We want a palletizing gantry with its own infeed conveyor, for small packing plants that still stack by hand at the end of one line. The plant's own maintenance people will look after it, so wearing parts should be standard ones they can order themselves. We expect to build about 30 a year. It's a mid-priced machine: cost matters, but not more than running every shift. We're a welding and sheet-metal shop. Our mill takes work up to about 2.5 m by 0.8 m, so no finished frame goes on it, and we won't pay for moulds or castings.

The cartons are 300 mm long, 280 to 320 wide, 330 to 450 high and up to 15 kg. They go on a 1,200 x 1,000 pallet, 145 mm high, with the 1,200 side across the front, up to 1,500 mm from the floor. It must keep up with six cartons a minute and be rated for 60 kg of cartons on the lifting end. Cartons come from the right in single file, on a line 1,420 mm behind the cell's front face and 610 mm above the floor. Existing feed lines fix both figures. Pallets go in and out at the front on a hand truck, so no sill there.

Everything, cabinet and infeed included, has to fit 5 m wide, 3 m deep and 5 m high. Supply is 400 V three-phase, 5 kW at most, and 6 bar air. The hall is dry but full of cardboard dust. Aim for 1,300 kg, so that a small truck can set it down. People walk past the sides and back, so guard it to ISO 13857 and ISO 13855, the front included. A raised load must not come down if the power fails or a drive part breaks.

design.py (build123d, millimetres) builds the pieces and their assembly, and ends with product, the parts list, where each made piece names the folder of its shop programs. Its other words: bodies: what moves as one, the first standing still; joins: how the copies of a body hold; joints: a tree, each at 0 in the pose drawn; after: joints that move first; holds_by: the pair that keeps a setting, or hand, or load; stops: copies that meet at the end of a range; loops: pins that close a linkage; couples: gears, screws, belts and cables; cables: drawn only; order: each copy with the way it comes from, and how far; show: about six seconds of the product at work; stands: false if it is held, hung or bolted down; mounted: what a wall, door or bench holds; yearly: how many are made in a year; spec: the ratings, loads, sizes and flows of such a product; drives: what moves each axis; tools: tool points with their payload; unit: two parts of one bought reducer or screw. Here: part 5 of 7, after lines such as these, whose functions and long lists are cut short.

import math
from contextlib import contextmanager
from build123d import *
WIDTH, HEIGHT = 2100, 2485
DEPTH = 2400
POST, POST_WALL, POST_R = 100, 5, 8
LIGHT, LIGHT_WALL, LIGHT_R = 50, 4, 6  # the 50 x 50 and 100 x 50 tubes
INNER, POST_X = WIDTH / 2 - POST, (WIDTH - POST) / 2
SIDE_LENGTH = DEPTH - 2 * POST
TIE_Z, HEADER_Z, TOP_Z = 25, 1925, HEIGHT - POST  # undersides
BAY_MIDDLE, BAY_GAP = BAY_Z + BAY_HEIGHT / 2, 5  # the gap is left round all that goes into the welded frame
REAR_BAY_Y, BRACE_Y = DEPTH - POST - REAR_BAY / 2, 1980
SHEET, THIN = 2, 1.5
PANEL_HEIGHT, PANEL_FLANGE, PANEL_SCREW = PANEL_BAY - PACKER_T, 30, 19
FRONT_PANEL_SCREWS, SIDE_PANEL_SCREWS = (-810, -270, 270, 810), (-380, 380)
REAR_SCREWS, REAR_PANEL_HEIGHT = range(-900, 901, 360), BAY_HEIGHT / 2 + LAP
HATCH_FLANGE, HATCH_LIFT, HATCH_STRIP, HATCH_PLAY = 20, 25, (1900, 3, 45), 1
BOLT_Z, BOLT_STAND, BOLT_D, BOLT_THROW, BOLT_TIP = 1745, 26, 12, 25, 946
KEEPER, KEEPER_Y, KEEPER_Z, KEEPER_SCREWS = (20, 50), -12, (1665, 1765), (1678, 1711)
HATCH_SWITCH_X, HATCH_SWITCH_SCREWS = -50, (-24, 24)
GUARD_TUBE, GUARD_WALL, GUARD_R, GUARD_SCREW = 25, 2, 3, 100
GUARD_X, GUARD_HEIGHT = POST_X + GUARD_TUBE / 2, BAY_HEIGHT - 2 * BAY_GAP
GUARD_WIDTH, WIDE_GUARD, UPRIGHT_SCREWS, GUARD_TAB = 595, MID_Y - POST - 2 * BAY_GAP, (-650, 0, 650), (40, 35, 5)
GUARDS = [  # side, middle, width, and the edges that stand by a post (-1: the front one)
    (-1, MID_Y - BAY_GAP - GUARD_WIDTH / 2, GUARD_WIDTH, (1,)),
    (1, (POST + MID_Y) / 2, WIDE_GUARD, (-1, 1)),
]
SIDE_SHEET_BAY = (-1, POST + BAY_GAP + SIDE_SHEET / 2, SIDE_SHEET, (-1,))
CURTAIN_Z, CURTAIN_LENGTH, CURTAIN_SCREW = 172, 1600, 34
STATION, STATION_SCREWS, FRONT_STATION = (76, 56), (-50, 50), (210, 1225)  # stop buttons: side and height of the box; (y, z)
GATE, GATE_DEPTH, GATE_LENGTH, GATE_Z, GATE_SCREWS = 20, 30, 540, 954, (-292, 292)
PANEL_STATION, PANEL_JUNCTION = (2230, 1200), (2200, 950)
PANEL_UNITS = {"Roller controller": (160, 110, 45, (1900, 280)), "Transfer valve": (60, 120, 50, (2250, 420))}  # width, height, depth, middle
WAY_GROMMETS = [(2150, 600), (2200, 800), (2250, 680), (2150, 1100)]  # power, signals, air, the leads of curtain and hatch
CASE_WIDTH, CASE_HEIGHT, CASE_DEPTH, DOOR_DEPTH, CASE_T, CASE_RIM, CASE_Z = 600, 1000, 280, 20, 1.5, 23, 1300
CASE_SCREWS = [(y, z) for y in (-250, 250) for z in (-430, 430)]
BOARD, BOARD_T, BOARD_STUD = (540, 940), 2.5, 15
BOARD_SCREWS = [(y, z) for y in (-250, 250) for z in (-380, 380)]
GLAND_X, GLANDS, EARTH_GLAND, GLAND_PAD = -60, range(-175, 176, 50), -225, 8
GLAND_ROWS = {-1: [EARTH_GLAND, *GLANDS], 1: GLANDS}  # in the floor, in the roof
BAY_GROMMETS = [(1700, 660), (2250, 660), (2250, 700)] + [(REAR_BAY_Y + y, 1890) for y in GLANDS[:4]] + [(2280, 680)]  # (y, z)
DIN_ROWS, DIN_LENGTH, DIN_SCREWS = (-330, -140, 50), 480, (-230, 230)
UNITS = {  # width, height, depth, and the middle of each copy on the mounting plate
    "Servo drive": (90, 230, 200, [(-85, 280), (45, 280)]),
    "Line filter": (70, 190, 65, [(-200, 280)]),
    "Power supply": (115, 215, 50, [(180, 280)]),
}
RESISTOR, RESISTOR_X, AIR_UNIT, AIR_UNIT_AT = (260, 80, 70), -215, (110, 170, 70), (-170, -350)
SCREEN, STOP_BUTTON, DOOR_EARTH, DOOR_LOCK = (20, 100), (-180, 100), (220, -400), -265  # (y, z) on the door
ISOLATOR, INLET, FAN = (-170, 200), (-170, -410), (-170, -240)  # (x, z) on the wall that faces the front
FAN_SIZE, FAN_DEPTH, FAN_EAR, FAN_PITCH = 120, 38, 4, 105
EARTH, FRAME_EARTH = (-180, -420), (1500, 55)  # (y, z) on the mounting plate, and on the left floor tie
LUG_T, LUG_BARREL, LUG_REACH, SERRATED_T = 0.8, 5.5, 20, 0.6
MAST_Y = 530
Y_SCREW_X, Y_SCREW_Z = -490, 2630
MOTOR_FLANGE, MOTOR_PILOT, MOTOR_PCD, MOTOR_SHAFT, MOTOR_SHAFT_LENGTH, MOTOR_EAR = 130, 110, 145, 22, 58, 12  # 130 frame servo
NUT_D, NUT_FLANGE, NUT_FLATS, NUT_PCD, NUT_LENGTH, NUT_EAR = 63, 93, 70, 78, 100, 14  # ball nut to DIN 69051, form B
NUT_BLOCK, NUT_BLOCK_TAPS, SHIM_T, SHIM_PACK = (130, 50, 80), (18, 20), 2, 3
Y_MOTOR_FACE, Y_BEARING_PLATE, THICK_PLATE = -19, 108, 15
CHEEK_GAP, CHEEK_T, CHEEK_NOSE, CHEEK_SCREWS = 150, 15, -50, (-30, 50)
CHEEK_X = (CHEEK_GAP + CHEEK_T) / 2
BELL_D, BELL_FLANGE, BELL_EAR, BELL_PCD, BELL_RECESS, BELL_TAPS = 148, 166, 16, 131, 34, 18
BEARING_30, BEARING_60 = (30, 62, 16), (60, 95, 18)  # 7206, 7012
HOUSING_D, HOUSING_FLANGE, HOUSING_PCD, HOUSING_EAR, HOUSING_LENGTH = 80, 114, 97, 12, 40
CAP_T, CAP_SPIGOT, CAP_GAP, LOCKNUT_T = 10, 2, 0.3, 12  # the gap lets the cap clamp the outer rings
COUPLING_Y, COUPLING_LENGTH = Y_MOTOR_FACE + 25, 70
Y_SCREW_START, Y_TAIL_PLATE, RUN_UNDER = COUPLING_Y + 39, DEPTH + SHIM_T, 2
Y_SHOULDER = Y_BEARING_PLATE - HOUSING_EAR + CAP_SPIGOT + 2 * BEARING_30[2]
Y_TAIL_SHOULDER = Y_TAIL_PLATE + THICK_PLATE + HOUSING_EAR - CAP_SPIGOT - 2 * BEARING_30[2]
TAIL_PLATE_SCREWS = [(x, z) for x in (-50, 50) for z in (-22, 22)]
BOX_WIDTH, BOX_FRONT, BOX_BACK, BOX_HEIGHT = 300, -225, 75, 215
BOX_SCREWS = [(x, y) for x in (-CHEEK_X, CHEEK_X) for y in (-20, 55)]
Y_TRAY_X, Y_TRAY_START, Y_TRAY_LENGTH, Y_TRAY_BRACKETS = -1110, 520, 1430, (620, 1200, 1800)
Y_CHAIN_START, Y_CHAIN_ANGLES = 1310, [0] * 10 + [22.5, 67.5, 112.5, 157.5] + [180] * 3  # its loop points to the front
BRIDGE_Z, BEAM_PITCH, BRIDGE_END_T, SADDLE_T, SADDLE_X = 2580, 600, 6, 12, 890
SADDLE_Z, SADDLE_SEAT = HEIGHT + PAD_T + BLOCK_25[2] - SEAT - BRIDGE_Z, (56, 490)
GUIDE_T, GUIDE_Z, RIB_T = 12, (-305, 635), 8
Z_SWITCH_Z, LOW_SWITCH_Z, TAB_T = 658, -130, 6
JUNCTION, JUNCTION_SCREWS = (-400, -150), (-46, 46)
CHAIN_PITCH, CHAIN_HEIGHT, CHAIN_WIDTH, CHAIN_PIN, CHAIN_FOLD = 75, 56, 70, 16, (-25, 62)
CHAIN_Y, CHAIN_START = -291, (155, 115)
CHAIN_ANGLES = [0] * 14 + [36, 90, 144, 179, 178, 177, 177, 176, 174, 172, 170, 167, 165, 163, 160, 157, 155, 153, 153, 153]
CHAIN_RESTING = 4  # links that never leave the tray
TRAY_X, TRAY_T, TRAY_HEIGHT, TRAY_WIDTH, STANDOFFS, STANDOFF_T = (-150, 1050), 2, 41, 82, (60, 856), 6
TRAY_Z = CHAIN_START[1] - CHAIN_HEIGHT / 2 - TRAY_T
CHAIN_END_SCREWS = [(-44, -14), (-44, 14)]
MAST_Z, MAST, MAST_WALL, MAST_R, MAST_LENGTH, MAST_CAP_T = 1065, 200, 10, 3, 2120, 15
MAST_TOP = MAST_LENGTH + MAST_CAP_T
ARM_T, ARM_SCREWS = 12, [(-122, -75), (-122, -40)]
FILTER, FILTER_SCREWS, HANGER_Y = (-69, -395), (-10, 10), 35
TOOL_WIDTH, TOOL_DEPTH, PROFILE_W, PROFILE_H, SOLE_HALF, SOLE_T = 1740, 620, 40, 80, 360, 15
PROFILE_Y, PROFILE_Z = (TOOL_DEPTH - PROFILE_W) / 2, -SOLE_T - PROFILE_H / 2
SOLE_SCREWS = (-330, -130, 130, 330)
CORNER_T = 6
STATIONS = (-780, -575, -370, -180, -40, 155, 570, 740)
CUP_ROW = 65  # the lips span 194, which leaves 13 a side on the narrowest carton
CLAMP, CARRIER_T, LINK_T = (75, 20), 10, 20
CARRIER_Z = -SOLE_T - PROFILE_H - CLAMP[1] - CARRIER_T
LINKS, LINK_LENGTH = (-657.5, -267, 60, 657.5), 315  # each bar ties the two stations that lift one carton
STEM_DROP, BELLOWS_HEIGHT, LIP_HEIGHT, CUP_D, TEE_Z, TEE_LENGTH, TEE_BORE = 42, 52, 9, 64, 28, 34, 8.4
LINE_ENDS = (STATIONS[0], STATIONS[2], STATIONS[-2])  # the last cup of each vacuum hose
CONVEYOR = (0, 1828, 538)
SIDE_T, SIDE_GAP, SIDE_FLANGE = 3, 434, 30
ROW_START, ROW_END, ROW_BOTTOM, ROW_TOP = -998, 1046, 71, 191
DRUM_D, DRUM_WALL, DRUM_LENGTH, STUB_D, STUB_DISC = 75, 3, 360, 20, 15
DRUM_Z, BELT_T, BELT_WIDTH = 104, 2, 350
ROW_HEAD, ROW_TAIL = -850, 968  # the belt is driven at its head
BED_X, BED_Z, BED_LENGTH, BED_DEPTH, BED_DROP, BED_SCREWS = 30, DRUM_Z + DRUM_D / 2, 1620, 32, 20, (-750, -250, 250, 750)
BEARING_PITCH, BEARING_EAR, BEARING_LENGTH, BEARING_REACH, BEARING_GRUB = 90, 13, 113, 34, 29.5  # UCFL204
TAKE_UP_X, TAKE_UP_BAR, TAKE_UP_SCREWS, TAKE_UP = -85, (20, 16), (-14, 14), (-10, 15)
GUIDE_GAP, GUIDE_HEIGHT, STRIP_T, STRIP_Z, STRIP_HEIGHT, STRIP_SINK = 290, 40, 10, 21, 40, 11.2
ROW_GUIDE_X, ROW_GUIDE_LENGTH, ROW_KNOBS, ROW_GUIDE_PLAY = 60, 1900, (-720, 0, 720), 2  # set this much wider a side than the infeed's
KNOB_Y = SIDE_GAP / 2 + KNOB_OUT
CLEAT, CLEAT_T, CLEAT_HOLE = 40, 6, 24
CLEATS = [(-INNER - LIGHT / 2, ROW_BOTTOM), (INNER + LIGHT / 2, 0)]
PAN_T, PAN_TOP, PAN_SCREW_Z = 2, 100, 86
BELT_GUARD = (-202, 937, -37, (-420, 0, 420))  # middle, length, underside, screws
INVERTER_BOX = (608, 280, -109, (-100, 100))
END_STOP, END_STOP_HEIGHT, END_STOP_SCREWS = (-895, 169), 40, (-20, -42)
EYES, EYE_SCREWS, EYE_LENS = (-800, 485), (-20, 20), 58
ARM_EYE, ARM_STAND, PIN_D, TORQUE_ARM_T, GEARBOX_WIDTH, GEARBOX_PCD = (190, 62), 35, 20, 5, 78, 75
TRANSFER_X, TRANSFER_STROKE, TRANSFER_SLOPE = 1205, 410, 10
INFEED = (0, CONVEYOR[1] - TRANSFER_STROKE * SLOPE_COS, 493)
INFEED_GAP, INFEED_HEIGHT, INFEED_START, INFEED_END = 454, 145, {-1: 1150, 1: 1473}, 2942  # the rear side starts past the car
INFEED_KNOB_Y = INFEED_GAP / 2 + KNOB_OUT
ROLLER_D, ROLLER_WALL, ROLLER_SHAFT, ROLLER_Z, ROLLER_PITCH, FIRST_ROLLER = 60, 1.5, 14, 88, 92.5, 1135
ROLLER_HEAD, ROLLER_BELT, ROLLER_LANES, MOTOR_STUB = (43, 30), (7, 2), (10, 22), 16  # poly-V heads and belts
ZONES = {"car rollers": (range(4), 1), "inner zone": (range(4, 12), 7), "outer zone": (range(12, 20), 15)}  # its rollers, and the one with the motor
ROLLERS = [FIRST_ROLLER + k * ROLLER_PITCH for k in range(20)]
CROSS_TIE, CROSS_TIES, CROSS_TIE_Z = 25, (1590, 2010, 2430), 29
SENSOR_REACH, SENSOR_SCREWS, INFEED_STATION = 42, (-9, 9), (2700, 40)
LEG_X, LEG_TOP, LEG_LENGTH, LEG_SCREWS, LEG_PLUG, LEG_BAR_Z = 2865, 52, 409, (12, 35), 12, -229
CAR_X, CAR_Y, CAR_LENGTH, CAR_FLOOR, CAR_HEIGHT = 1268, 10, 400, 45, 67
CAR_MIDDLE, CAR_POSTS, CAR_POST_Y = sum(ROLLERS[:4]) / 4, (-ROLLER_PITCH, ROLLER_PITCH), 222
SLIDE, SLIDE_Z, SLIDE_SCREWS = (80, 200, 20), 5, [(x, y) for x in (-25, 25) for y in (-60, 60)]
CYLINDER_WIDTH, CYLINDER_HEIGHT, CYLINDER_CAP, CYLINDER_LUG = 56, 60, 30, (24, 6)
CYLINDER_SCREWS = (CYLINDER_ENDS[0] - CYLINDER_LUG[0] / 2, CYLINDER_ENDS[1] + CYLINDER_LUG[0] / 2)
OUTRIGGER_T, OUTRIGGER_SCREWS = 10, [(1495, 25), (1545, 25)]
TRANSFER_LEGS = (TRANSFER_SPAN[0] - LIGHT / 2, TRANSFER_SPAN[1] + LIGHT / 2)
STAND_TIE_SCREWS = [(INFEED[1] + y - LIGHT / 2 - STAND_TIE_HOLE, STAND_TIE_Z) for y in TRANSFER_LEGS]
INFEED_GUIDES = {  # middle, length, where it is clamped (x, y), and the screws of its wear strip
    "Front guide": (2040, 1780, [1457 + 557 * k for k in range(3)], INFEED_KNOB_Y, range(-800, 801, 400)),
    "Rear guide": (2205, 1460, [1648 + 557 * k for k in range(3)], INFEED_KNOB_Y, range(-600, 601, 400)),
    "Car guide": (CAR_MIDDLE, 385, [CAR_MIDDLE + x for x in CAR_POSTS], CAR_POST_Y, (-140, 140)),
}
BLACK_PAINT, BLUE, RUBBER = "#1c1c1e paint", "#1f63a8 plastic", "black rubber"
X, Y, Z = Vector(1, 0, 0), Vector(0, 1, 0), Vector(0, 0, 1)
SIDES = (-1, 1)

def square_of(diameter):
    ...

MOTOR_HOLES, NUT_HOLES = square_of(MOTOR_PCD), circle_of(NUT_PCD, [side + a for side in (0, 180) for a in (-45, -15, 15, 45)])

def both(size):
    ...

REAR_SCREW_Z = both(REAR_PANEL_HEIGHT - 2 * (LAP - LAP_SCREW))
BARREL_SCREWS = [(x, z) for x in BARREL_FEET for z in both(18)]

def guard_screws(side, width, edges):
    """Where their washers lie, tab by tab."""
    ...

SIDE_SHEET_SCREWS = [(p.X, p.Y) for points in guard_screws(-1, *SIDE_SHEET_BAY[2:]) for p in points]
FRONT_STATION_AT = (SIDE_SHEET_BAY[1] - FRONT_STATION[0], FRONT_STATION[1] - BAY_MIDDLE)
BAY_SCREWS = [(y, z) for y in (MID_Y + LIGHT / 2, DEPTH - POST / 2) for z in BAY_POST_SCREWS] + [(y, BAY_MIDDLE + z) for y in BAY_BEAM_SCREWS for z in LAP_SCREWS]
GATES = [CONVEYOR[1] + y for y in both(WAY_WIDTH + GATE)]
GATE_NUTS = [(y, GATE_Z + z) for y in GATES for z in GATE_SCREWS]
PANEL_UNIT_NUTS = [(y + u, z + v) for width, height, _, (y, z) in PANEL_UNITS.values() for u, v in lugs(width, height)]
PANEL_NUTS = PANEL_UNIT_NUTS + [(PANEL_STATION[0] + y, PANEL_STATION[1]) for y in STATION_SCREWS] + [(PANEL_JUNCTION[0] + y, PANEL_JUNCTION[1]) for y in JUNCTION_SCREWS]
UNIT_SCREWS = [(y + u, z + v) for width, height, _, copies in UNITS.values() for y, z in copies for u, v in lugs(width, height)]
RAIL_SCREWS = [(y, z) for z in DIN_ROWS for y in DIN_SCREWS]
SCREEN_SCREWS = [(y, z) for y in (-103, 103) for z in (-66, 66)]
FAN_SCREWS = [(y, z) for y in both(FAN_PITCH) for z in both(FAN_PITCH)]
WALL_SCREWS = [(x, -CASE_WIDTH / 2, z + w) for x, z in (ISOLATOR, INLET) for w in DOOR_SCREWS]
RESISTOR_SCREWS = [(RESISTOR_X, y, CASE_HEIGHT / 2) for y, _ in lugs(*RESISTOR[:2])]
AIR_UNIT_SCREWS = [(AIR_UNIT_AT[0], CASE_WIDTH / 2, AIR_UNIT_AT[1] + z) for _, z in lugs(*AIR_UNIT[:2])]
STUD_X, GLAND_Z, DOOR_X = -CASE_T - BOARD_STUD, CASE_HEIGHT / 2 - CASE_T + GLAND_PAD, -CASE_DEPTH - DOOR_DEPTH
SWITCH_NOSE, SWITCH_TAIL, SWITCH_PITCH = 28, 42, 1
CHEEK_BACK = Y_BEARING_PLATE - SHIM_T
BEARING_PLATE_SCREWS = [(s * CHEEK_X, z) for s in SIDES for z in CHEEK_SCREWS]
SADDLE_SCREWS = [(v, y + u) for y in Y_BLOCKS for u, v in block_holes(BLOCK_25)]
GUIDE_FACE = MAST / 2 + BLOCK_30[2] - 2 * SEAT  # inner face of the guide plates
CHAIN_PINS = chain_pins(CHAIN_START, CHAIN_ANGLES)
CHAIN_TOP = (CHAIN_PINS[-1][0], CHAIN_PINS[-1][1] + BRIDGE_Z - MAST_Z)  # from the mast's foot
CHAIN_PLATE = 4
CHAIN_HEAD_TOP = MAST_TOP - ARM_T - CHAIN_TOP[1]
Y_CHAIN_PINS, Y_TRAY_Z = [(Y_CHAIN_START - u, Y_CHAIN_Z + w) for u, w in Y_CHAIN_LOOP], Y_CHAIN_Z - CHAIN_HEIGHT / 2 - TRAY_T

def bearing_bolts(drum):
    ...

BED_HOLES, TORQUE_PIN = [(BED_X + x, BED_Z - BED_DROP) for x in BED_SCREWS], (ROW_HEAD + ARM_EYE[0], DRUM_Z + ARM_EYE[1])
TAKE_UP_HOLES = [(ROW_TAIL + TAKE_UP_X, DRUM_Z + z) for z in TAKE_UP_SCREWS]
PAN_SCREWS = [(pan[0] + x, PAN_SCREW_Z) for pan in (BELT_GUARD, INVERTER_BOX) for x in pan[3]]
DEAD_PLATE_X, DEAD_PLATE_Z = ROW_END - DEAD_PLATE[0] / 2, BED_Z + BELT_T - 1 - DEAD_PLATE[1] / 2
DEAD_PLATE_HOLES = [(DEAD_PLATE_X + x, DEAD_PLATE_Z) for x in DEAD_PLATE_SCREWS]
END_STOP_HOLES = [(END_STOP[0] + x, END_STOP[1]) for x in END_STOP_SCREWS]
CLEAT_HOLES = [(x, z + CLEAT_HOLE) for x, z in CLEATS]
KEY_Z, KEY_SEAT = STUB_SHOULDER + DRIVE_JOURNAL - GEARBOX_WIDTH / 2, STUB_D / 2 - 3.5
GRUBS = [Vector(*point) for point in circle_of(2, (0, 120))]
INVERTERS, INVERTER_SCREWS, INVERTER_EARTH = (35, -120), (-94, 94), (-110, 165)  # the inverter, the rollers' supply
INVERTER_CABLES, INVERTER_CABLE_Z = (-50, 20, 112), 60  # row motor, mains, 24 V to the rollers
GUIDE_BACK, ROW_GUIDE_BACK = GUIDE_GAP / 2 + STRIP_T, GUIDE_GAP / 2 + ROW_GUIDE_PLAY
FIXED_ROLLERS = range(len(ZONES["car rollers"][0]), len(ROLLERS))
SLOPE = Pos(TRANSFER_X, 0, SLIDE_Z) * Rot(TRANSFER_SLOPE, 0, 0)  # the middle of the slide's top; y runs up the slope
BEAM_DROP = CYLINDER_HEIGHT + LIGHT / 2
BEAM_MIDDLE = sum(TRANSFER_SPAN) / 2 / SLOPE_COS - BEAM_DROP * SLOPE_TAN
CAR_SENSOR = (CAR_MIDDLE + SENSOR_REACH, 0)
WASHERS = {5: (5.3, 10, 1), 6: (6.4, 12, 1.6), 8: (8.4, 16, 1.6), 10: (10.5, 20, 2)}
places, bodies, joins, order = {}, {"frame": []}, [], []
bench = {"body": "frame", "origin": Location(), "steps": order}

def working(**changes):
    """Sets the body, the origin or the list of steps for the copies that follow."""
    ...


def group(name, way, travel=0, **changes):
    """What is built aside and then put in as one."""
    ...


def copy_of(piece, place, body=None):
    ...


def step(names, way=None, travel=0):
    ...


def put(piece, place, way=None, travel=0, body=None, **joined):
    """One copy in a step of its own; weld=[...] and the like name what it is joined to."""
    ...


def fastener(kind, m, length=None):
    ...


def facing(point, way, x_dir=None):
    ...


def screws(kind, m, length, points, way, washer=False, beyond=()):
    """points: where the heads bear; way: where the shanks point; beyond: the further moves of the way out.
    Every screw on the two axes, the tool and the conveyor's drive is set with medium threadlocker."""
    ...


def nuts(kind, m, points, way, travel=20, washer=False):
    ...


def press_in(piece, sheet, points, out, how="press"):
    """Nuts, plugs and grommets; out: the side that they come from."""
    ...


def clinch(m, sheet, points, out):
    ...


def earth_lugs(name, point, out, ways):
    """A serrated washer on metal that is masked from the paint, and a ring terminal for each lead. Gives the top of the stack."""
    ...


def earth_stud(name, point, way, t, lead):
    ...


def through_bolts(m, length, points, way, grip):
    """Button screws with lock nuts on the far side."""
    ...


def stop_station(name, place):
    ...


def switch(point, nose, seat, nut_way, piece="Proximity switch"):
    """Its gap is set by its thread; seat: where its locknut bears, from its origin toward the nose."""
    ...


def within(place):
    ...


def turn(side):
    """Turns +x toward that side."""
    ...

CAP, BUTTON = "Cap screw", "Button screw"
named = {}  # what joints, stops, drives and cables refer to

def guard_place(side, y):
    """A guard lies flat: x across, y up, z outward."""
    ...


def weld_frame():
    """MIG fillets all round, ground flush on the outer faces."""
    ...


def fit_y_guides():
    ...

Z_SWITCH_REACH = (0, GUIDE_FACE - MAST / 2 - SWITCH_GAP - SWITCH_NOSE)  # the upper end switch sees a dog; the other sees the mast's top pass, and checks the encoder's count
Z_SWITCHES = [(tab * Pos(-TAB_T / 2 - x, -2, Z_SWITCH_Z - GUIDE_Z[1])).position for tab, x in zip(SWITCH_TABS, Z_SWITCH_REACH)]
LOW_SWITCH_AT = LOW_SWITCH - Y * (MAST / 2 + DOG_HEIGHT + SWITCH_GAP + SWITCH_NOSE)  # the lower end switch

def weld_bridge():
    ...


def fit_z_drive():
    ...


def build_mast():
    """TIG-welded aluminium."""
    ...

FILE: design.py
def fit_y_drive():
    def bearing_end(face, out, seat):
        """Both ends are fixed, and the screw is stretched between them. face: the plate's outer face; seat: the screw's shoulder."""
        with within(facing((Y_SCREW_X, face, Y_SCREW_Z), -out, X)):
            cap = -HOUSING_EAR - CAP_GAP - CAP_T
            housing = put("Y bearing housing", Pos(0, 0, -HOUSING_EAR), -Z, 100)
            for k in range(2):
                place = Pos(0, 0, abs(seat - face) - (k + 1) * BEARING_30[2])
                ring = step([copy_of("Y outer ring", place), copy_of("Y inner ring", place, "Y rotor")], -Z, 85)[0]
                joins.append([ring, housing, "press"])
            put("Screw locknut", place * Rot(180, 0, 0), -Z, 70, "Y rotor")
            put("Y bearing cap", Pos(0, 0, cap), -Z, 60)
            screws(CAP, 8, 35, [(x, y, cap) for x, y in square_of(HOUSING_PCD)], Z)

    axis, flange_y = Vector(Y_SCREW_X, 0, Y_SCREW_Z), MAST_Y + NUT_BLOCK[1] / 2
    step([copy_of("Cheek shim", facing(axis + Vector(s * CHEEK_X, CHEEK_BACK, sum(CHEEK_SCREWS) / 2), Y, X)) for s in SIDES], Z, 120)
    put("Y bearing plate", Pos(axis + Y * Y_BEARING_PLATE), Z, 150)
    screws(CAP, 8, 35, [axis + Vector(x, Y_BEARING_PLATE + THICK_PLATE, z) for x, z in BEARING_PLATE_SCREWS], -Y, washer=True)
    step([copy_of("Y screw", facing(axis, Y, X), "Y rotor"), copy_of("Y nut", facing(axis + Y * flange_y, -Y, X), "bridge")], Y, 620)
    with working(body="bridge"):
        screws(CAP, 8, 30, [axis + Vector(x, flange_y + NUT_EAR, z) for x, z in NUT_HOLES], -Y)
    step([copy_of("Tail shim", facing((Y_SCREW_X + x, DEPTH, TOP_Z + POST / 2), Y, X)) for x, z in TAIL_PLATE_SCREWS if z > 0], Y, 20)
    put("Y tail plate", Pos(axis + Y * Y_TAIL_PLATE), Y, 80)
    screws(CAP, 10, 40, [(Y_SCREW_X + x, Y_TAIL_PLATE + THICK_PLATE, TOP_Z + POST / 2 + z) for x, z in TAIL_PLATE_SCREWS], -Y, washer=True)
    put("Shim pack", facing(axis + Y * Y_TAIL_SHOULDER, -Y), Y, 70, "Y rotor")
    bearing_end(Y_BEARING_PLATE, -Y, Y_SHOULDER)
    bearing_end(Y_TAIL_PLATE + THICK_PLATE, Y, Y_TAIL_SHOULDER)
    coupling = put("Y coupling", facing(axis + Y * COUPLING_Y, Y, -X), -Y, 130, "Y rotor", clamp=["Y screw-1"])
    put("Y motor bell", facing(axis + Y * Y_MOTOR_FACE, Y, Z), -Y, 170)
    screws(CAP, 8, 30, [axis + Vector(x, Y_BEARING_PLATE + THICK_PLATE, z) for x, z in square_of(BELL_PCD)], -Y)
    motor = facing(axis + Y * Y_MOTOR_FACE, Y, -X)
    step([copy_of("Y motor", motor), copy_of("Y motor shaft", motor, "Y rotor")], -Y, 80)
    joins.append([coupling, "Y motor shaft-1", "clamp"])
    screws(CAP, 8, 25, [axis + Vector(x, Y_MOTOR_FACE - MOTOR_EAR, z) for x, z in MOTOR_HOLES], Y)
    put("Y motor cover", Pos(Y_SCREW_X, 0, HEIGHT + BOX_HEIGHT), Z, 230)
    screws(BUTTON, 5, 12, [(Y_SCREW_X + x, y, HEIGHT + BOX_HEIGHT) for x, y in BOX_SCREWS], -Z)


def fit_z_switches():
    for point, reach in zip(Z_SWITCHES, Z_SWITCH_REACH):
        switch(point, -X, -reach, Z)
    switch(LOW_SWITCH_AT, Y, -GUIDE_FACE - GUIDE_T - 6 - LOW_SWITCH_AT.Y, -Y, "Flush switch")


def fit_chain():
    with working(body="bridge", origin=BRIDGE):
        put("Chain anchor", Pos(CHAIN_START[0], CHAIN_Y, CHAIN_START[1]), Z, 80)
        screws(BUTTON, 5, 10, [(CHAIN_START[0] + x, CHAIN_Y + y, TRAY_Z + TRAY_T + CHAIN_PLATE) for x, y in CHAIN_END_SCREWS], -Z)
    with working(body="mast", origin=MAST_FOOT):
        arm = MAST_TOP - ARM_T
        put("Chain arm", Pos(0, 0, MAST_TOP), -Z, 20)
        screws(CAP, 8, 25, [(x, y, arm) for x, y in ARM_SCREWS], Z)
        put("Chain head", Pos(CHAIN_TOP[0], CHAIN_Y, CHAIN_TOP[1]), -Z, 80)
        screws(CAP, 5, 20, [(CHAIN_TOP[0] + x, CHAIN_Y + y, MAST_TOP) for x, y in CHAIN_END_SCREWS], -Z)
        step([copy_of(piece, Pos(*FILTER, arm)) for piece in ("Filter head", "Filter body", "Filter guard", "Filter bowl")], -Y, 80)
        screws(CAP, 5, 20, [(FILTER[0] + x, FILTER[1] + HANGER_Y, MAST_TOP) for x in FILTER_SCREWS], -Z)
    with working(origin=BRIDGE):  # each link's side plates are sprung open over the pins of the one before
        for k, ((x, z), angle) in enumerate(zip(CHAIN_PINS, CHAIN_ANGLES)):
            put("Chain link", Pos(x, CHAIN_Y, z) * Rot(0, -angle, 0), "opened", body=link_body(k))


def link_body(k):
    return "bridge" if k < CHAIN_RESTING else f"chain link {k + 1}"


def y_chain_place(k):
    (y, z), angle = Y_CHAIN_PINS[k], (Y_CHAIN_ANGLES + [0])[k]
    return Pos(Y_TRAY_X, y, z) * Rot(0, 0, -90) * Rot(0, -angle, 0)


def y_link_body(k):
    return f"Y chain link {k + 1}" if k else "frame"

def fit_y_chain():
    with within(y_chain_place(0)):
        put("Chain anchor", Pos(), Z, 80)
        screws(BUTTON, 5, 10, [(x, y, CHAIN_PLATE - CHAIN_HEIGHT / 2) for x, y in CHAIN_END_SCREWS], -Z)
    with working(body="bridge", origin=y_chain_place(len(Y_CHAIN_ANGLES)) * Rot(180, 0, 0)):
        put("Chain head", Pos(), -Z, 80)
        screws(CAP, 5, 16, [(x, y, CHAIN_HEAD_TOP + TAB_T) for x, y in CHAIN_END_SCREWS], -Z)
    for k in range(len(Y_CHAIN_ANGLES)):
        put("Chain link", y_chain_place(k), "opened", body=y_link_body(k))


def build_tool():
    end, top, under = TOOL_WIDTH / 2 - PROFILE_W, -SOLE_T, -SOLE_T - PROFILE_H
    with group("tool", -Z, 100):
        step([copy_of("Long profile", Pos(0, s * PROFILE_Y, PROFILE_Z)) for s in SIDES])
        for s in SIDES:
            for way in SIDES:  # slid in from the nearer end, the innermost first
                seats = [((x, s * PROFILE_Y, top), Z) for x in SOLE_SCREWS] + [((x, s * PROFILE_Y, under), -Z) for x in STATIONS]
                seats += [((way * (end - PROFILE_W / 2), s * TOOL_DEPTH / 2, PROFILE_Z + z), s * Y) for z in both(PROFILE_W)]
                step([copy_of("Slot nut", facing(p, out, X)) for p, out in seats if p[0] * way > 0], way * X, end + 20)
        for way in SIDES:
            put("End profile", Pos(way * (end + PROFILE_W / 2), 0, PROFILE_Z) * Rot(0, 0, 90), way * X, 50)
            for s in SIDES:
                put("Corner plate" if way > 0 else "Black corner plate", Pos(way * end, s * (TOOL_DEPTH + CORNER_T) / 2, PROFILE_Z), s * Y, 20)
                for x, length in ((-PROFILE_W / 2, 16), (PROFILE_W / 2, 25)):
                    screws(CAP if way < 0 else BUTTON, 8, length, [(way * (end + x), s * (TOOL_DEPTH / 2 + CORNER_T), PROFILE_Z + z) for z in both(PROFILE_W)], -s * Y)
        seats = [(x, s * PROFILE_Y) for x in STATIONS for s in SIDES]
        cups = [(x, s * CUP_ROW) for x in STATIONS for s in SIDES]
        step([copy_of("Carrier clamp", Pos(x, y, under - CLAMP[1])) for x, y in seats], -Z, 30)
        step([copy_of("Cup carrier", Pos(x, 0, CARRIER_Z) * Rot(0, 0, 90)) for x in STATIONS], -Z, 30)
        step([copy_of("Link bar", Pos(x, s * PROFILE_Y, CARRIER_Z - LINK_T)) for x in LINKS for s in SIDES], -Z, 30)
        screws(CAP, 8, 60, [(x, y, CARRIER_Z - LINK_T) for x, y in seats], Z, washer=True)
        stems = step([copy_of("Cup stem", Pos(x, y, CARRIER_Z)) for x, y in cups], Z, 80)
        nuts("Thin nut", 12, [(x, y, CARRIER_Z) for x, y in cups], -Z, 60)
        for stem, (x, y) in zip(stems, cups):
            if x in LINE_ENDS:
                press_in("Tee plug", stem, [(x - TEE_LENGTH / 2, y, CARRIER_Z + TEE_Z)], -X)
            step([copy_of("Cup bellows", Pos(x, y, CARRIER_Z - STEM_DROP)), copy_of("Cup lip", Pos(x, y, CARRIER_Z - STEM_DROP - BELLOWS_HEIGHT))], -Z, 30)
    for s in SIDES:
        screws(CAP, 8, 25, [(x, s * PROFILE_Y, 0) for x in SOLE_SCREWS], -Z)


INSIDE, OUTSIDE = SIDE_GAP / 2, SIDE_GAP / 2 + SIDE_T  # of the conveyor's webs
GEARMOTOR_Y = OUTSIDE + ARM_STAND + TORQUE_ARM_T


def through_sides(m, length, points, outside=OUTSIDE):
    for s in SIDES:
        screws(BUTTON, m, length, [(x, s * outside, z) for x, z in points], -s * Y)


def drum(x, body, rear_stub, way):
    with group(body, way, 150):
        with working(body=body):
            named[body] = put("Drum tube", facing((x, 0, DRUM_Z), Y, X))
            for s, piece in zip(SIDES, ("Drum stub", rear_stub)):
                put(piece, facing((x, s * DRUM_LENGTH / 2, DRUM_Z), s * Y, X), s * Y, 40, weld=[named[body]])
        for s in SIDES:
            with within(facing((x, s * INSIDE, DRUM_Z), -s * Y, X)):
                step([copy_of("Flange bearing", Pos()), copy_of("Bearing insert", Pos(), body)], -Z, 180)
                for grub in GRUBS:
                    with working(body=body):
                        screws("Set screw", 6, 6, [grub * (STUB_D / 2 + 6) + Z * BEARING_GRUB], -grub)


def bolt_bearings(centre):
    step([copy_of(fastener("Lock nut", 10), facing((x, s * (INSIDE - BEARING_EAR), z), -s * Y)) for x, z in bearing_bolts(centre) for s in SIDES], Z, 60)
    through_sides(10, 30, bearing_bolts(centre))


def tail_drum(x, body):
    block, lane = x + TAKE_UP_X, INSIDE - TAKE_UP_BAR[1] / 2
    drum(x, body, "Drum stub", Z)
    bolt_bearings(x)
    step([copy_of("Take-up block", Pos(block, s * INSIDE, DRUM_Z) * Rot(90 + 90 * s, 0, 0)) for s in SIDES], Z, 100)
    through_sides(6, 12, TAKE_UP_HOLES)
    step([copy_of(fastener("Thin nut", 8), facing((block + TAKE_UP_BAR[0] / 2, s * lane, DRUM_Z), X, Z)) for s in SIDES], Z, 100)
    screws("Set screw", 8, 50, [(x - BEARING_LENGTH / 2 - 50, s * lane, DRUM_Z) for s in SIDES], X)


def nutted(piece, place, m, t, points, way, travel):
    """A folded piece that goes between the sides, with clinch nuts in its flanges."""
    with group(piece.lower(), way, travel):
        name = put(piece, place)
        for s in SIDES:
            clinch(m, name, [(x, s * (INSIDE - t), z) for x, z in points], -s * Y)


def gearmotor():
    x, z = TORQUE_PIN
    put("Torque pin", Pos(x, OUTSIDE, z), Y, 50)
    screws(BUTTON, 8, 16, [(x, INSIDE, z)], Y, beyond=[-Y * 50])
    put("Drive key", Pos(ROW_HEAD + KEY_SEAT, DRUM_LENGTH / 2 + KEY_Z, DRUM_Z), X, 20, "head drum")
    with group("belt drive", Y, 100, origin=bench["origin"] * Pos(ROW_HEAD, GEARMOTOR_Y, DRUM_Z)):
        step([copy_of("Gearmotor", Pos()), copy_of("Gearmotor output", Pos(), "head drum")])
        put("Torque arm", Pos(), -Y, 20)
        screws(CAP, 6, 16, [(u, -TORQUE_ARM_T, w) for u, w in square_of(GEARBOX_PCD)], Y)
    screws(BUTTON, 8, 16, [(x, GEARMOTOR_Y, z)], -Y)


def build_row_section():
    def conveyor_side(piece, s):
        with group(piece.lower(), s * Y, 50):
            name = put(piece, Pos(0, s * INSIDE, 0))
            clinch(6, name, [(ROW_GUIDE_X + x, s * KNOB_Y, ROW_TOP - SIDE_T) for x in ROW_KNOBS], -Z)
            if s < 0:
                clinch(4, name, [(x + u, -KNOB_Y, ROW_TOP - SIDE_T) for x in EYES for u in EYE_SCREWS], -Z)

    with group("row section", [Y * 65, Z * 130, X * 2400]):
        conveyor_side("Rear row side", 1)
        drum(ROW_HEAD, "head drum", "Drive stub", -Y)
        conveyor_side("Front row side", -1)
        bolt_bearings(ROW_HEAD)
        tail_drum(ROW_TAIL, "tail drum")
        nutted("Row bed", Pos(BED_X, 0, BED_Z), 6, SIDE_T, BED_HOLES, Z, 150)
        through_sides(6, 12, BED_HOLES)
        put("Row belt", Pos((ROW_HEAD + ROW_TAIL) / 2, 0, DRUM_Z), "threaded")  # and then laced
        put("Dead plate", Pos(DEAD_PLATE_X, 0, DEAD_PLATE_Z), Z, 80)
        through_sides(6, 16, DEAD_PLATE_HOLES)
        step([copy_of("Cleat", Pos(x, s * INSIDE, z) * turn(-s)) for x, z in CLEATS for s in SIDES], -Z, 60)
        through_sides(6, 10, CLEAT_HOLES)
        nutted("End stop", facing((END_STOP[0], 0, END_STOP[1]), -X, Z), 6, SIDE_T, END_STOP_HOLES, Z, 150)
        through_sides(6, 12, END_STOP_HOLES)
        nutted("Belt guard", Pos(BELT_GUARD[0], 0, BELT_GUARD[2]), 5, PAN_T, [(BELT_GUARD[0] + x, PAN_SCREW_Z) for x in BELT_GUARD[3]], -Z, 60)
        with group("inverters", -Z, 60, origin=bench["origin"] * Pos(INVERTER_BOX[0], 0, INVERTER_BOX[2])):
            box, feet = put("Inverter box", Pos()), [(x, y) for x in INVERTER_SCREWS for y in INVERTERS]
            for s in SIDES:
                clinch(5, box, [(x, s * (INSIDE - PAN_T), PAN_SCREW_Z - INVERTER_BOX[2]) for x in INVERTER_BOX[3]], -s * Y)
            clinch(5, box, [(x, y, 0) for x, y in feet], -Z)
            earth_stud("box earth", (*INVERTER_EARTH, 0), Z, PAN_T, X)
            press_in("Grommet", box, [(x, INSIDE, INVERTER_CABLE_Z) for x in INVERTER_CABLES], Y, "snap")
            step([copy_of(piece, Pos(0, y, PAN_T)) for piece, y in zip(("Inverter", "Roller supply"), INVERTERS)], Z, 220)
            screws(BUTTON, 5, 8, [(x, y, PAN_T + 2) for x, y in feet], -Z)
        through_sides(5, 8, PAN_SCREWS)
        gearmotor()
        for s in SIDES:
            put("Row guide", Pos(ROW_GUIDE_X, s * ROW_GUIDE_BACK, ROW_TOP) * turn(-s), Z, 60)
            step([copy_of("Clamp knob", Pos(ROW_GUIDE_X + x, s * KNOB_Y, ROW_TOP + SIDE_T) * turn(-s)) for x in ROW_KNOBS], Z, 30)
        step([copy_of("Photo-eye", Pos(x, -KNOB_Y, ROW_TOP)) for x in EYES], Z, 30)
        screws(CAP, 4, 8, [(x + u, -KNOB_Y, ROW_TOP + 3) for x in EYES for u in EYE_SCREWS], -Z)
    for side, (x, z) in zip(SIDES, CLEATS):
        screws(CAP, 6, 10, [(x, s * (INSIDE - CLEAT_HOLE), z - LIGHT_WALL) for s in SIDES], Z, beyond=[-Z * LIGHT, -side * X * 100])


PANEL_X = WIDTH / 2 + THIN  # the infeed panel's outer face
PANEL_BOX = facing((PANEL_X, *PANEL_JUNCTION), -X, Z)


def fit_infeed_panel():
    with group("infeed panel", X, 100):
        panel = put("Infeed panel", Pos(WIDTH / 2, 0, 0))
        clinch(5, panel, [(PANEL_X, y, z) for y, z in GATE_NUTS], X)
        clinch(5, panel, [(WIDTH / 2, y, z) for y, z in PANEL_NUTS], -X)
        press_in("Thin grommet", panel, [(PANEL_X, y, z) for y, z in WAY_GROMMETS], X, "snap")
        step([copy_of("Infeed curtain", Pos(WIDTH / 2, y, GATE_Z) * Rot(90 + 90 * s, 0, 0)) for s, y in zip(SIDES, GATES)], -X, 40)
        screws(BUTTON, 5, 8, [(WIDTH / 2 - 3, y, z) for y, z in GATE_NUTS], X, beyond=[-X * 50])
        step([copy_of(name, Pos(PANEL_X, *unit[3]) * turn(-1)) for name, unit in PANEL_UNITS.items()], X, 60)
        screws(CAP, 5, 8, [(PANEL_X + 2, y, z) for y, z in PANEL_UNIT_NUTS], -X)
        stop_station("panel stop", facing((PANEL_X, *PANEL_STATION), X, Y))
        with within(PANEL_BOX):
            put("Junction box", Pos(), -Z, 50)
            screws(CAP, 5, 12, [(0, y, -5) for y in JUNCTION_SCREWS], Z)
    screws(CAP, 5, 8, [(PANEL_X, y, z) for y, z in BAY_SCREWS], -X)


INFEED_INSIDE, INFEED_OUTSIDE = INFEED_GAP / 2, INFEED_GAP / 2 + SIDE_T
ZONE_SENSORS = [(x, 0, CROSS_TIE_Z + CROSS_TIE / 2) for x in CROSS_TIES[::2]]


def roller_body(k):
    return f"roller {k + 1}"


def fit_rollers(zone, y, way):
    """y: the middle between its webs; the rollers are made fast to the rear one."""
    rollers, motor = ZONES[zone]
    for k in rollers:
        place = facing((ROLLERS[k], y - INFEED_INSIDE, ROLLER_Z), Y, X)
        shaft, shell = ("Roller motor", "Motor roller") if k == motor else ("Roller shaft", "Roller")
        named["roller", k] = step([copy_of(shaft, place), copy_of(shell, place, roller_body(k))], way, 80)
    for k in rollers[:-1]:
        named["belt", k] = put("Roller belt", Pos(ROLLERS[k] + ROLLER_PITCH / 2, y - INFEED_INSIDE + ROLLER_LANES[k % 2], ROLLER_Z), "wound")
    screws(BUTTON, 8, 16, [(ROLLERS[k], y + INFEED_OUTSIDE, ROLLER_Z) for k in rollers if k != motor], -Y)
    step([copy_of(fastener("Thin nut", 12, SWITCH_PITCH), facing((ROLLERS[motor], y + INFEED_OUTSIDE, ROLLER_Z), Y))], Y, 20)


def gap_sensors(points):
    step([copy_of("Gap sensor", Pos(p)) for p in points], Z, 80)
    screws(BUTTON, 4, 8, [(x, y + v, z + 2) for x, y, z in points for v in SENSOR_SCREWS], -Z)


def fit_guide(name, side):
    """The front guide is set by knobs, the rear ones by screws."""
    middle, _, clamps, lane, strip_screws = INFEED_GUIDES[name]
    with group(name.lower(), Z, 60, origin=bench["origin"] * Pos(middle, side * GUIDE_BACK, INFEED_HEIGHT) * turn(-side)):
        clinch(5, put(name, Pos()), [(x, -SIDE_T, STRIP_Z) for x in strip_screws], -Y)
        put(name.replace("guide", "wear strip"), Pos(0, 0, STRIP_Z), Y, 20)
        screws("Countersunk screw", 5, 16, [(x, STRIP_T, STRIP_Z) for x in strip_screws], -Y)
    seats = [(x, side * lane, INFEED_HEIGHT + SIDE_T) for x in clamps]
    if side < 0:
        step([copy_of("Clamp knob", Pos(p)) for p in seats], Z, 30)
    else:
        screws(CAP, 6, 16, seats, -Z, washer=True)


def leg_ends(leg, name, x, y):
    """The welded plug with its levelling foot, and the cap on top."""
    bottom = LEG_TOP - LEG_LENGTH
    put("Leg plug", Pos(x, y, bottom), -Z, 30, weld=[leg])
    press_in("Tube plug", leg, [(x, y, LEG_TOP)], Z)
    with group(f"{name} foot", -Z, 80):
        step([copy_of(piece, Pos(x, y, -INFEED[2])) for piece in ("Foot pad", "Foot stem")])
        step([copy_of(fastener("Thin nut", 12), facing((x, y, bottom - LEG_PLUG), -Z))], Z, 80)


def build_transfer():
    with group("transfer", X, 600):
        beam = put("Transfer beam", SLOPE * facing((0, BEAM_MIDDLE, -BEAM_DROP), X, Y))
        put("Outrigger", Pos(0, INFEED_OUTSIDE, 0), X, 50, weld=[beam])
        for s, y, name in zip(SIDES, TRANSFER_LEGS, ("front", "rear")):
            leg = put("Transfer leg", Pos(TRANSFER_X, y, 0) * turn(-s), s * Y, 50, weld=[beam])
            put("Stand tie", Pos(WIDTH / 2, y - LIGHT / 2, -INFEED[2]), -Y, 50, weld=[leg])
            leg_ends(leg, f"{name} transfer", TRANSFER_X, y)
        with within(SLOPE):
            press_in("Leg rivet nut", beam, [(0, y, -CYLINDER_HEIGHT) for y in CYLINDER_SCREWS], Z, "stake")
            named["cylinder"] = step([copy_of("Transfer cylinder", Pos()), copy_of("Transfer slide", Pos(), "car")], Z, 150)
            screws(CAP, 8, 25, [(0, y, CYLINDER_LUG[1] - CYLINDER_HEIGHT) for y in CYLINDER_SCREWS], -Z, washer=True)
        with working(body="car"):
            floor, posts = CAR_FLOOR + SIDE_T, [(CAR_MIDDLE + x, CAR_POST_Y) for x in CAR_POSTS]
            with group("car", Z, 100):
                pan = put("Car pan", Pos(CAR_X, CAR_Y, CAR_FLOOR))
                put("Car wedge", SLOPE * Rot(0, 0, 90), -Z, 50, weld=[pan])
                clinch(4, pan, [(CAR_SENSOR[0], CAR_SENSOR[1] + y, CAR_FLOOR) for y in SENSOR_SCREWS], -Z)
                gap_sensors([(*CAR_SENSOR, floor)])
                step([copy_of("Guide post", Pos(x, y, floor)) for x, y in posts], Z, 80)
                screws(BUTTON, 6, 16, [(x, y, CAR_FLOOR) for x, y in posts], Z)
            with within(SLOPE):
                screws(CAP, 6, 12, [(x, y, SIDE_T) for x, y in SLIDE_SCREWS], -Z, beyond=[Z * 100])
            fit_rollers("car rollers", CAR_Y, Z)
            screws(BUTTON, 8, 16, [(ROLLERS[k], CAR_Y - INFEED_OUTSIDE, ROLLER_Z) for k in ZONES["car rollers"][0]], Y)
            fit_guide("Car guide", 1)
    with working(origin=Location()):
        screws(CAP, 10, 25, [(WIDTH / 2 + SIDE_T, y, z) for y, z in STAND_TIE_SCREWS], -X, washer=True)


def build_infeed():
    def conveyor_side(hand, s):
        with group(f"{hand.lower()} infeed side", s * Y, 50):
            name = put(f"{hand} infeed side", Pos(0, s * INFEED_INSIDE, 0))
            clinch(6, name, [(x, s * INFEED_KNOB_Y, INFEED_HEIGHT - SIDE_T) for x in INFEED_GUIDES[f"{hand} guide"][2]], -Z)
            if s < 0:
                clinch(6, name, [(TRANSFER_X, -INFEED_INSIDE, z) for z in LEG_SCREWS], Y)
            else:
                clinch(5, name, [(INFEED_STATION[0] + u, INFEED_INSIDE, INFEED_STATION[1]) for u in STATION_SCREWS], -Y)

    ties = [(x, CROSS_TIE_Z) for x in CROSS_TIES]
    with group("infeed", Z, 700):
        conveyor_side("Rear", 1)
        step([copy_of("Cross tie", Pos(x, 0, z)) for x, z in ties], -Y, 50)
        screws(BUTTON, 8, 20, [(x, INFEED_OUTSIDE, z) for x, z in ties], -Y)
        gap_sensors(ZONE_SENSORS)
        for zone in list(ZONES)[1:]:
            fit_rollers(zone, 0, -Y)
        conveyor_side("Front", -1)
        screws(BUTTON, 8, 20, [(x, -INFEED_OUTSIDE, z) for x, z in ties], Y)
        screws(BUTTON, 8, 16, [(ROLLERS[k], -INFEED_OUTSIDE, ROLLER_Z) for k in FIXED_ROLLERS], Y)
        with group("stand", -Z, 100):
            legs = step([copy_of("Stand leg", Pos(LEG_X, s * (INFEED_INSIDE - LIGHT / 2), 0) * turn(-s)) for s in SIDES])
            put("Stand bar", Pos(LEG_X, 0, LEG_BAR_Z), X, 60, weld=legs)
            for s, leg, name in zip(SIDES, legs, ("front", "rear")):
                press_in("Leg rivet nut", leg, [(LEG_X, s * INFEED_INSIDE, z) for z in LEG_SCREWS], s * Y, "stake")
                leg_ends(leg, name, LEG_X, s * (INFEED_INSIDE - LIGHT / 2))
        through_sides(8, 20, [(LEG_X, z) for z in LEG_SCREWS], INFEED_OUTSIDE)
        fit_guide("Front guide", -1)
        fit_guide("Rear guide", 1)
        stop_station("infeed stop", facing((INFEED_STATION[0], INFEED_OUTSIDE, INFEED_STATION[1]), Y, -X))
    screws(CAP, 6, 12, [(TRANSFER_X, -INFEED_OUTSIDE - LIGHT_WALL, z) for z in LEG_SCREWS], Y, beyond=[-Y * LIGHT])
    screws(BUTTON, 8, 12, [(x, INFEED_INSIDE, z) for x, z in OUTRIGGER_SCREWS], Y)


BOARD_X = STUD_X - BOARD_T  # the face that carries the units
MODULES = [("Terminal strip", 0, 0), ("Controller", -110, 1), ("Safety relay", 70, 1)] + [("Breaker", y, 2) for y in (-170, -110, -50)] + [("Contactor", y, 2) for y in (60, 125)]


def build_cabinet():
    """Its door is off its hinges while it is fitted out."""
    wall = CASE_WIDTH / 2
    put("Control case", Pos(), -X, 150)
    screws(CAP, 10, 25, [(-CASE_T, y, z) for y, z in CASE_SCREWS], X, washer=True)
    with group("mounting plate", -X, 300):
        clinch(5, put("Mounting plate", Pos(STUD_X, 0, 0)), [(STUD_X, y, z) for y, z in UNIT_SCREWS + RAIL_SCREWS], X)
        step([copy_of("DIN rail", Pos(BOARD_X, 0, z)) for z in DIN_ROWS], -X, 120)
        screws(BUTTON, 5, 8, [(BOARD_X - 1, y, z) for y, z in RAIL_SCREWS], X)
        step([copy_of(name, Pos(BOARD_X, y, z)) for name, unit in UNITS.items() for y, z in unit[3]], -X, 120)
        screws(CAP, 5, 8, [(BOARD_X - 2, y, z) for y, z in UNIT_SCREWS], X)
        for piece, y, row in MODULES:
            put(piece, Pos(BOARD_X, y, DIN_ROWS[row]), -X, 120, snap=[f"DIN rail-{row + 1}"])
    screws(BUTTON, 6, 12, [(BOARD_X, y, z) for y, z in BOARD_SCREWS], X, washer=True)
    screws(CAP, 5, 16, [earth_lugs("case earth", (BOARD_X, *EARTH), -X, [-Y, Y, -Z])], X)
    for s, row in GLAND_ROWS.items():
        step([copy_of("Cable gland", facing((GLAND_X, y, s * GLAND_Z), s * Z, X)) for y in row], s * Z, 30)
    with within(Pos(FAN[0], -wall, FAN[1]) * Rot(0, 0, 90)):
        put("Fan", Pos(CASE_T, 0, 0), X, 60)
        for s in SIDES:
            step([copy_of(fastener("Lock nut", 4), facing((CASE_T + FAN_EAR, y, z), X)) for y, z in FAN_SCREWS if z * s > 0], s * Z, 20)
        screws(BUTTON, 4, 12, [(0, y, z) for y, z in FAN_SCREWS], X)
    step([copy_of(piece, Pos(x, -wall, z) * Rot(0, 0, 90)) for piece, (x, z) in (("Isolator", ISOLATOR), ("Supply inlet", INLET))], -Y, 60)
    through_bolts(4, 16, [Vector(p) - Y * 6 for p in WALL_SCREWS], Y, 6 + CASE_T)
    put("Braking resistor", Pos(RESISTOR_X, 0, CASE_HEIGHT / 2) * Rot(0, 90, 0), Z, 50)  # outside, so that its heat meets no drive and no cable
    through_bolts(5, 12, [Vector(p) + Z * 2 for p in RESISTOR_SCREWS], -Z, 2 + CASE_T)
    put("Air service unit", Pos(AIR_UNIT_AT[0], wall, AIR_UNIT_AT[1]) * Rot(0, 0, -90), Y, 50)  # outside, to be set, drained and locked off
    through_bolts(5, 12, [Vector(p) + Y * 2 for p in AIR_UNIT_SCREWS], -Y, 2 + CASE_T)
    with group("door", -X, 100, body="cabinet door"):
        put("Cabinet door", Pos())
        earth_stud("door earth", (DOOR_X, *DOOR_EARTH), X, CASE_T, -Y)
        put("Touch screen", Pos(DOOR_X, *SCREEN), -X, 60)
        through_bolts(4, 16, [(DOOR_X - 6, SCREEN[0] + y, SCREEN[1] + z) for y, z in SCREEN_SCREWS], X, 6 + CASE_T)
        put("Stop button", facing((DOOR_X, *STOP_BUTTON), -X), -X, 60)
        put("Button nut", facing((DOOR_X + CASE_T, *STOP_BUTTON), X), X, 60)


def fit_left_sheets():
    with within(guard_place(*SIDE_SHEET_BAY[:2]) * Pos(0, 0, -GUARD_TUBE / 2)):
        u, v = FRONT_STATION_AT
        with group("side sheet", Z, 80):
            sheet = put("Side sheet", Rot(0, 0, 90))
            clinch(6, sheet, [(x, y, SHEET) for x, y in SIDE_SHEET_SCREWS], Z)
            clinch(5, sheet, [(u, v + w, 0) for w in STATION_SCREWS], -Z)
        screws(CAP, 6, 16, [(x, y, -GUARD_TAB[2]) for x, y in SIDE_SHEET_SCREWS], Z, washer=True, beyond=[-Z * 200])
        stop_station("front stop", Pos(u, v, SHEET) * Rot(0, 0, 90))  # round the post from the pallet opening, out of reach from inside
    outside = -WIDTH / 2 - THIN
    with group("rear bay sheet", -X, 50):
        press_in("Thin grommet", put("Rear bay sheet", Pos(outside, 0, 0)), [(outside, y, z) for y, z in BAY_GROMMETS], -X, "snap")
    screws(CAP, 5, 8, [(outside, y, z) for y, z in BAY_SCREWS], X)
    screws(CAP, 5, 10, [earth_lugs("frame earth", (-WIDTH / 2, *FRAME_EARTH), -X, [Y])], X)


def fit_guards():
    panels = [("Header panel", 0, 0, 0), ("Header panel", 0, DEPTH, 180)] + [("Side header panel", s * WIDTH / 2, DEPTH / 2 + y, s * 90) for s in SIDES for y in both(SIDE_LENGTH / 2)]
    for piece, x, y, angle in panels:
        with within(Pos(x, y, HEADER_Z + POST + PANEL_HEIGHT / 2) * Rot(0, 0, angle)):
            seats = SIDE_PANEL_SCREWS if x else FRONT_PANEL_SCREWS
            put(piece, Pos(), -Y, 60)
            step([copy_of("Panel packer", Pos(u, PANEL_SCREW, PANEL_HEIGHT / 2)) for u in seats], -Y, 40)
            for s, length in zip(SIDES, (8, 12)):
                screws(BUTTON, 5, length, [(u, PANEL_SCREW, s * (PANEL_HEIGHT / 2 - SHEET)) for u in seats], s * Z, beyond=[-s * Z * 170, Y * 50])
    for k, (s, y, width, edges) in enumerate(GUARDS):
        wide, holes = width == WIDE_GUARD, guard_screws(s, width, edges)
        with within(guard_place(s, y)):
            with group(f"guard {k + 1}", Z, 80):
                rails = step([copy_of("Wide guard rail" if wide else "Guard rail", Pos(0, v * (GUARD_HEIGHT - GUARD_TUBE) / 2, 0) * turn(-v)) for v in SIDES])
                uprights = [put("Guard upright", Pos(v * (width - GUARD_TUBE) / 2, 0, 0) * Rot(0, 0, v * 90), v * X, 50, weld=rails) for v in SIDES]
                put("Wide guard mesh" if wide else "Guard mesh", Pos(0, 0, GUARD_TUBE / 2), Z, 30, weld=rails + uprights)
                for bar, points in zip(rails + [uprights[s * edge > 0] for edge in edges], holes):
                    press_in("Guard rivet nut", bar, [p + Z * GUARD_TAB[2] for p in points], -Z, "stake")
            for points in holes:
                screws(CAP, 6, 20, points, Z, washer=True, beyond=[-Z * 200])
    for s in SIDES:
        with within(Pos(s * INNER, POST / 2, CURTAIN_Z + CURTAIN_LENGTH / 2) * turn(-s)):
            step([copy_of("Light curtain", Pos())] + [copy_of("Curtain end", Rot(angle, 0, 0) * Pos(0, 0, CURTAIN_LENGTH / 2)) for angle in (0, 180)], s * Y, 100)  # from the front, under the apron
            screws(CAP, 5, 10, [(4, 0, z) for z in both(CURTAIN_LENGTH + 2 * CURTAIN_SCREW)], -X)


HATCH_SWITCH = Pos(HATCH_SWITCH_X, DEPTH - LIGHT / 2, BAY_MIDDLE + LIGHT / 2)
HANDS = {-1: "left", 1: "right"}

def fit_rear_wall():
    with within(HATCH_SWITCH):
        put("Hatch switch", Pos(), Z, 40)
        screws(CAP, 5, 10, [(x, 0, 3) for x in HATCH_SWITCH_SCREWS], -Z)
    for s in SIDES:
        put("Bolt keeper", Pos(s * (INNER - KEEPER[0] / 2), DEPTH - POST / 2, 0), -s * X, 40)
        screws(CAP, 5, 25, [(s * (INNER - KEEPER[0]), DEPTH - POST / 2, z) for z in KEEPER_SCREWS], s * X)
    with within(Pos(0, DEPTH, BAY_MIDDLE - REAR_PANEL_HEIGHT / 2)):
        put("Rear panel", Pos(), Y, 50)
        screws(BUTTON, 5, 8, [(x, SHEET, REAR_SCREW_Z[0]) for x in REAR_SCREWS], -Y)
        put("Rear hatch", Pos(0, 0, REAR_PANEL_HEIGHT), Y, 60, "hatch")
        strip = SHEET + WASHERS[5][2]  # the washers leave the hatch its play
        step([copy_of(fastener("Washer", 5), facing((x, SHEET, REAR_SCREW_Z[1]), Y)) for x in REAR_SCREWS], Y, 20)
        put("Hatch strip", Pos(0, strip, REAR_PANEL_HEIGHT / 2), Y, 50)
        screws(BUTTON, 5, 12, [(x, strip + HATCH_STRIP[1], REAR_SCREW_Z[1]) for x in REAR_SCREWS], -Y)
    with working(body="hatch"):
        for s, hand in HANDS.items():
            with within(Pos(0, DEPTH - BOLT_STAND, BOLT_Z) * Rot(0, 90 - 90 * s, 0)):
                named[hand, "bolt"] = step([copy_of("Bolt barrel", Pos()), copy_of("Bolt", Pos(), f"{hand} bolt")], [-X * (KEEPER[0] + 2), -Y * 100, -X * 60, -Y * (DEPTH + 100)])  # in by the front, between the light curtains
                screws(BUTTON, 5, 10, [(x, BOLT_STAND + SHEET, z) for x, z in BARREL_SCREWS], -Y)


BRIDGE, MAST_FOOT, CASE = Pos(0, MAST_Y, BRIDGE_Z), Pos(0, MAST_Y, MAST_Z), Pos(-WIDTH / 2 - THIN, REAR_BAY_Y, CASE_Z)
ROW_LINE, INFEED_LINE = Pos(CONVEYOR), Pos(INFEED)
weld_frame()
fit_y_guides()
with group("gantry", Z, 1700, body="bridge", origin=BRIDGE):
    weld_bridge()
    fit_z_drive()
    with working(body="mast", origin=MAST_FOOT):
        build_mast()
    fit_z_switches()
with working(body="bridge", origin=BRIDGE):
    screws(CAP, 6, 20, [(s * POST_X + x, y, SADDLE_Z + SADDLE_T) for s in SIDES for x, y in SADDLE_SCREWS], -Z, washer=True)
fit_y_drive()
fit_chain()
fit_y_chain()
fit_left_sheets()
with working(body="mast", origin=MAST_FOOT):
    build_tool()
with working(origin=ROW_LINE):
    build_row_section()
fit_infeed_panel()
with working(origin=CASE):
    build_cabinet()
fit_guards()
fit_rear_wall()
with working(origin=INFEED_LINE):
    build_transfer()
    build_infeed()


# Supply rails
#   3 x 400 V 16 A: inlet, isolator, line filter, three C10 breakers (servo drives 6 A through two contactors in series, 24 V supply 0.6 A, inverter and roller supply 1.8 A).
#   Earth: from the inlet to its own screw in the case, and on to the door and the frame; a core in every 400 V cable; a lead from the inverter to its box.
#   24 V 10 A: power supply, terminal strip; controller, screen and fan, safety relay, curtains, each drive's logic and brake, sensors and valves take 6.2 A, each behind a 2 A fuse.
#   24 V 10 A for the rollers: roller supply, 2 x 2.5 mm2 to the roller controller; three motor rollers take 4.5 A, and 9 A if all start at once.
#   Air, 6 bar 500 l/min: service unit outside the cabinet, 10 mm hose through the Y chain, brake valve, Z chain, filter, valve block, two ejectors, gauge.
#   Air, 3 and 1.8 bar: from the unit's second outlet, 8 mm hose behind the row conveyor, transfer valve, two 6 mm hoses to the cylinder.
# Loads
#   Y motor, 4 A rated, 12 A peak, and its brake, 24 V 0.8 A: servo drive 1, 4 x 1.5 + 2 x 0.75 mm2; its encoder: the same drive, 4 pairs.
#   Z motor, 5.5 A rated, 16.5 A peak, and its brake, 24 V 0.8 A: servo drive 2, 4 x 1.5 + 2 x 0.75 mm2; its encoder: the same drive, 4 pairs.
#   Each drive has its own lead for 24 V (terminal strip), for its set point (controller) and for its two safety channels (safety relay).
#   Braking resistor and its thermal switch, which drops the contactors: the drives' common bus, 2 x 1.5 + 2 x 0.5 mm2.
#   Row motor, 1.1 A: inverter, 4 x 1.5 mm2; mains, run signals and safe torque off share one cable from the terminal strip, whose mains are looped on to the roller supply.
#   Three motor rollers (1.5 A, 3 A peak, 5 x 0.5 mm2 each), three gap sensors, the cylinder's end switches and the transfer valve: roller controller.
#   Three Z switches (inputs 6 to 8), vacuum switches (9, 10), four ejector valves (outputs 1 to 4), brake valve and its switch (safety relay): 18 x 0.34 mm2 to the bridge's junction box.
#   Roller controller's bus (controller) and enable, infeed curtain, hatch switch, and the stop buttons on panel and infeed (safety relay): 18 x 0.34 mm2 to the panel's junction box.
#   Front curtain, and the stop buttons at the pallet opening and on the cabinet: safety relay, two channels each.
# Stopping
#   A stop button, a curtain or the hatch switch makes both drives brake at peak torque (stop category 1): Y from 1 m/s in 0.19 s and 95 mm, Z from 0.5 m/s in 0.07 s and 18 mm.
#   After 0.25 s the safety relay takes the torque off drives, belt and rollers, centres the transfer valve, drops both contactors, and shuts both motor brakes and the rail brake; the vacuum stays on.
#   Without power the Y brake alone stops the bridge in 115 mm. Only a reset button, outside the cell, lets it start again.
#   Drive 1 holds Y to a safe 250 mm/s in front of y 900 and behind y 1700, and drive 2 Z's descent to 300 mm/s. There both stand in 0.075 s with the curtain's delay, and ISO 13855 asks for 150:
#   the tool stays 160 from both curtains. The front one's length adds to its delay, for which both limits are still to be lowered there. The infeed's is gated only while the car stands at the top, for the time that the carton on it needs to pass.
POWER, SIGNAL, FEEDBACK, EARTH_WIRE, HOSE = "#d9731c plastic", RUBBER, "#55585c plastic", "#7fae2a plastic", "#2a78c8 plastic"
cables = []


def run(origin, *corners, body="frame"):
    return [(body, (origin * Pos(*corner)).position) for corner in corners]


def cable(d, finish, *stretches):
    """A stretch is a list of corners on one body, which are rounded to 3.2 diameters."""
    through = []
    for stretch in stretches:
        body, points = stretch[0][0], [point for _, point in stretch]
        ways = [(b - a).normalized() for a, b in zip(points, points[1:])]
        marks = [(points[0], ways[0])]
        for corner, before, after in zip(points[1:], ways, ways[1:]):
            lead = 3.2 * d * math.tan(math.radians(before.get_angle(after)) / 2)
            marks += [(corner - before * lead, before), (corner + after * lead, after)]
        marks.append((points[-1], ways[-1]))
        through += [[body, [round(v, 1) for v in point], [round(v, 4) for v in way]] for point, way in marks]
    cables.append({"d": d, "finish": finish, "through": through})


def on_frame(*corners):
    return run(Location(), *corners)


def in_case(*corners):
    return run(CASE, *corners)


def on_bridge(*corners):
    return run(BRIDGE, *corners, body="bridge")


def on_mast(*corners):
    return run(MAST_FOOT, *corners, body="mast")


def lug(*which):
    """The way into a ring terminal."""
    return run(named[which], *[(LUG_REACH + x, 0, LUG_BARREL / 2 + 0.2) for x in (16, 0)])


def on_door(*corners):
    return run(CASE, *corners, body="cabinet door")
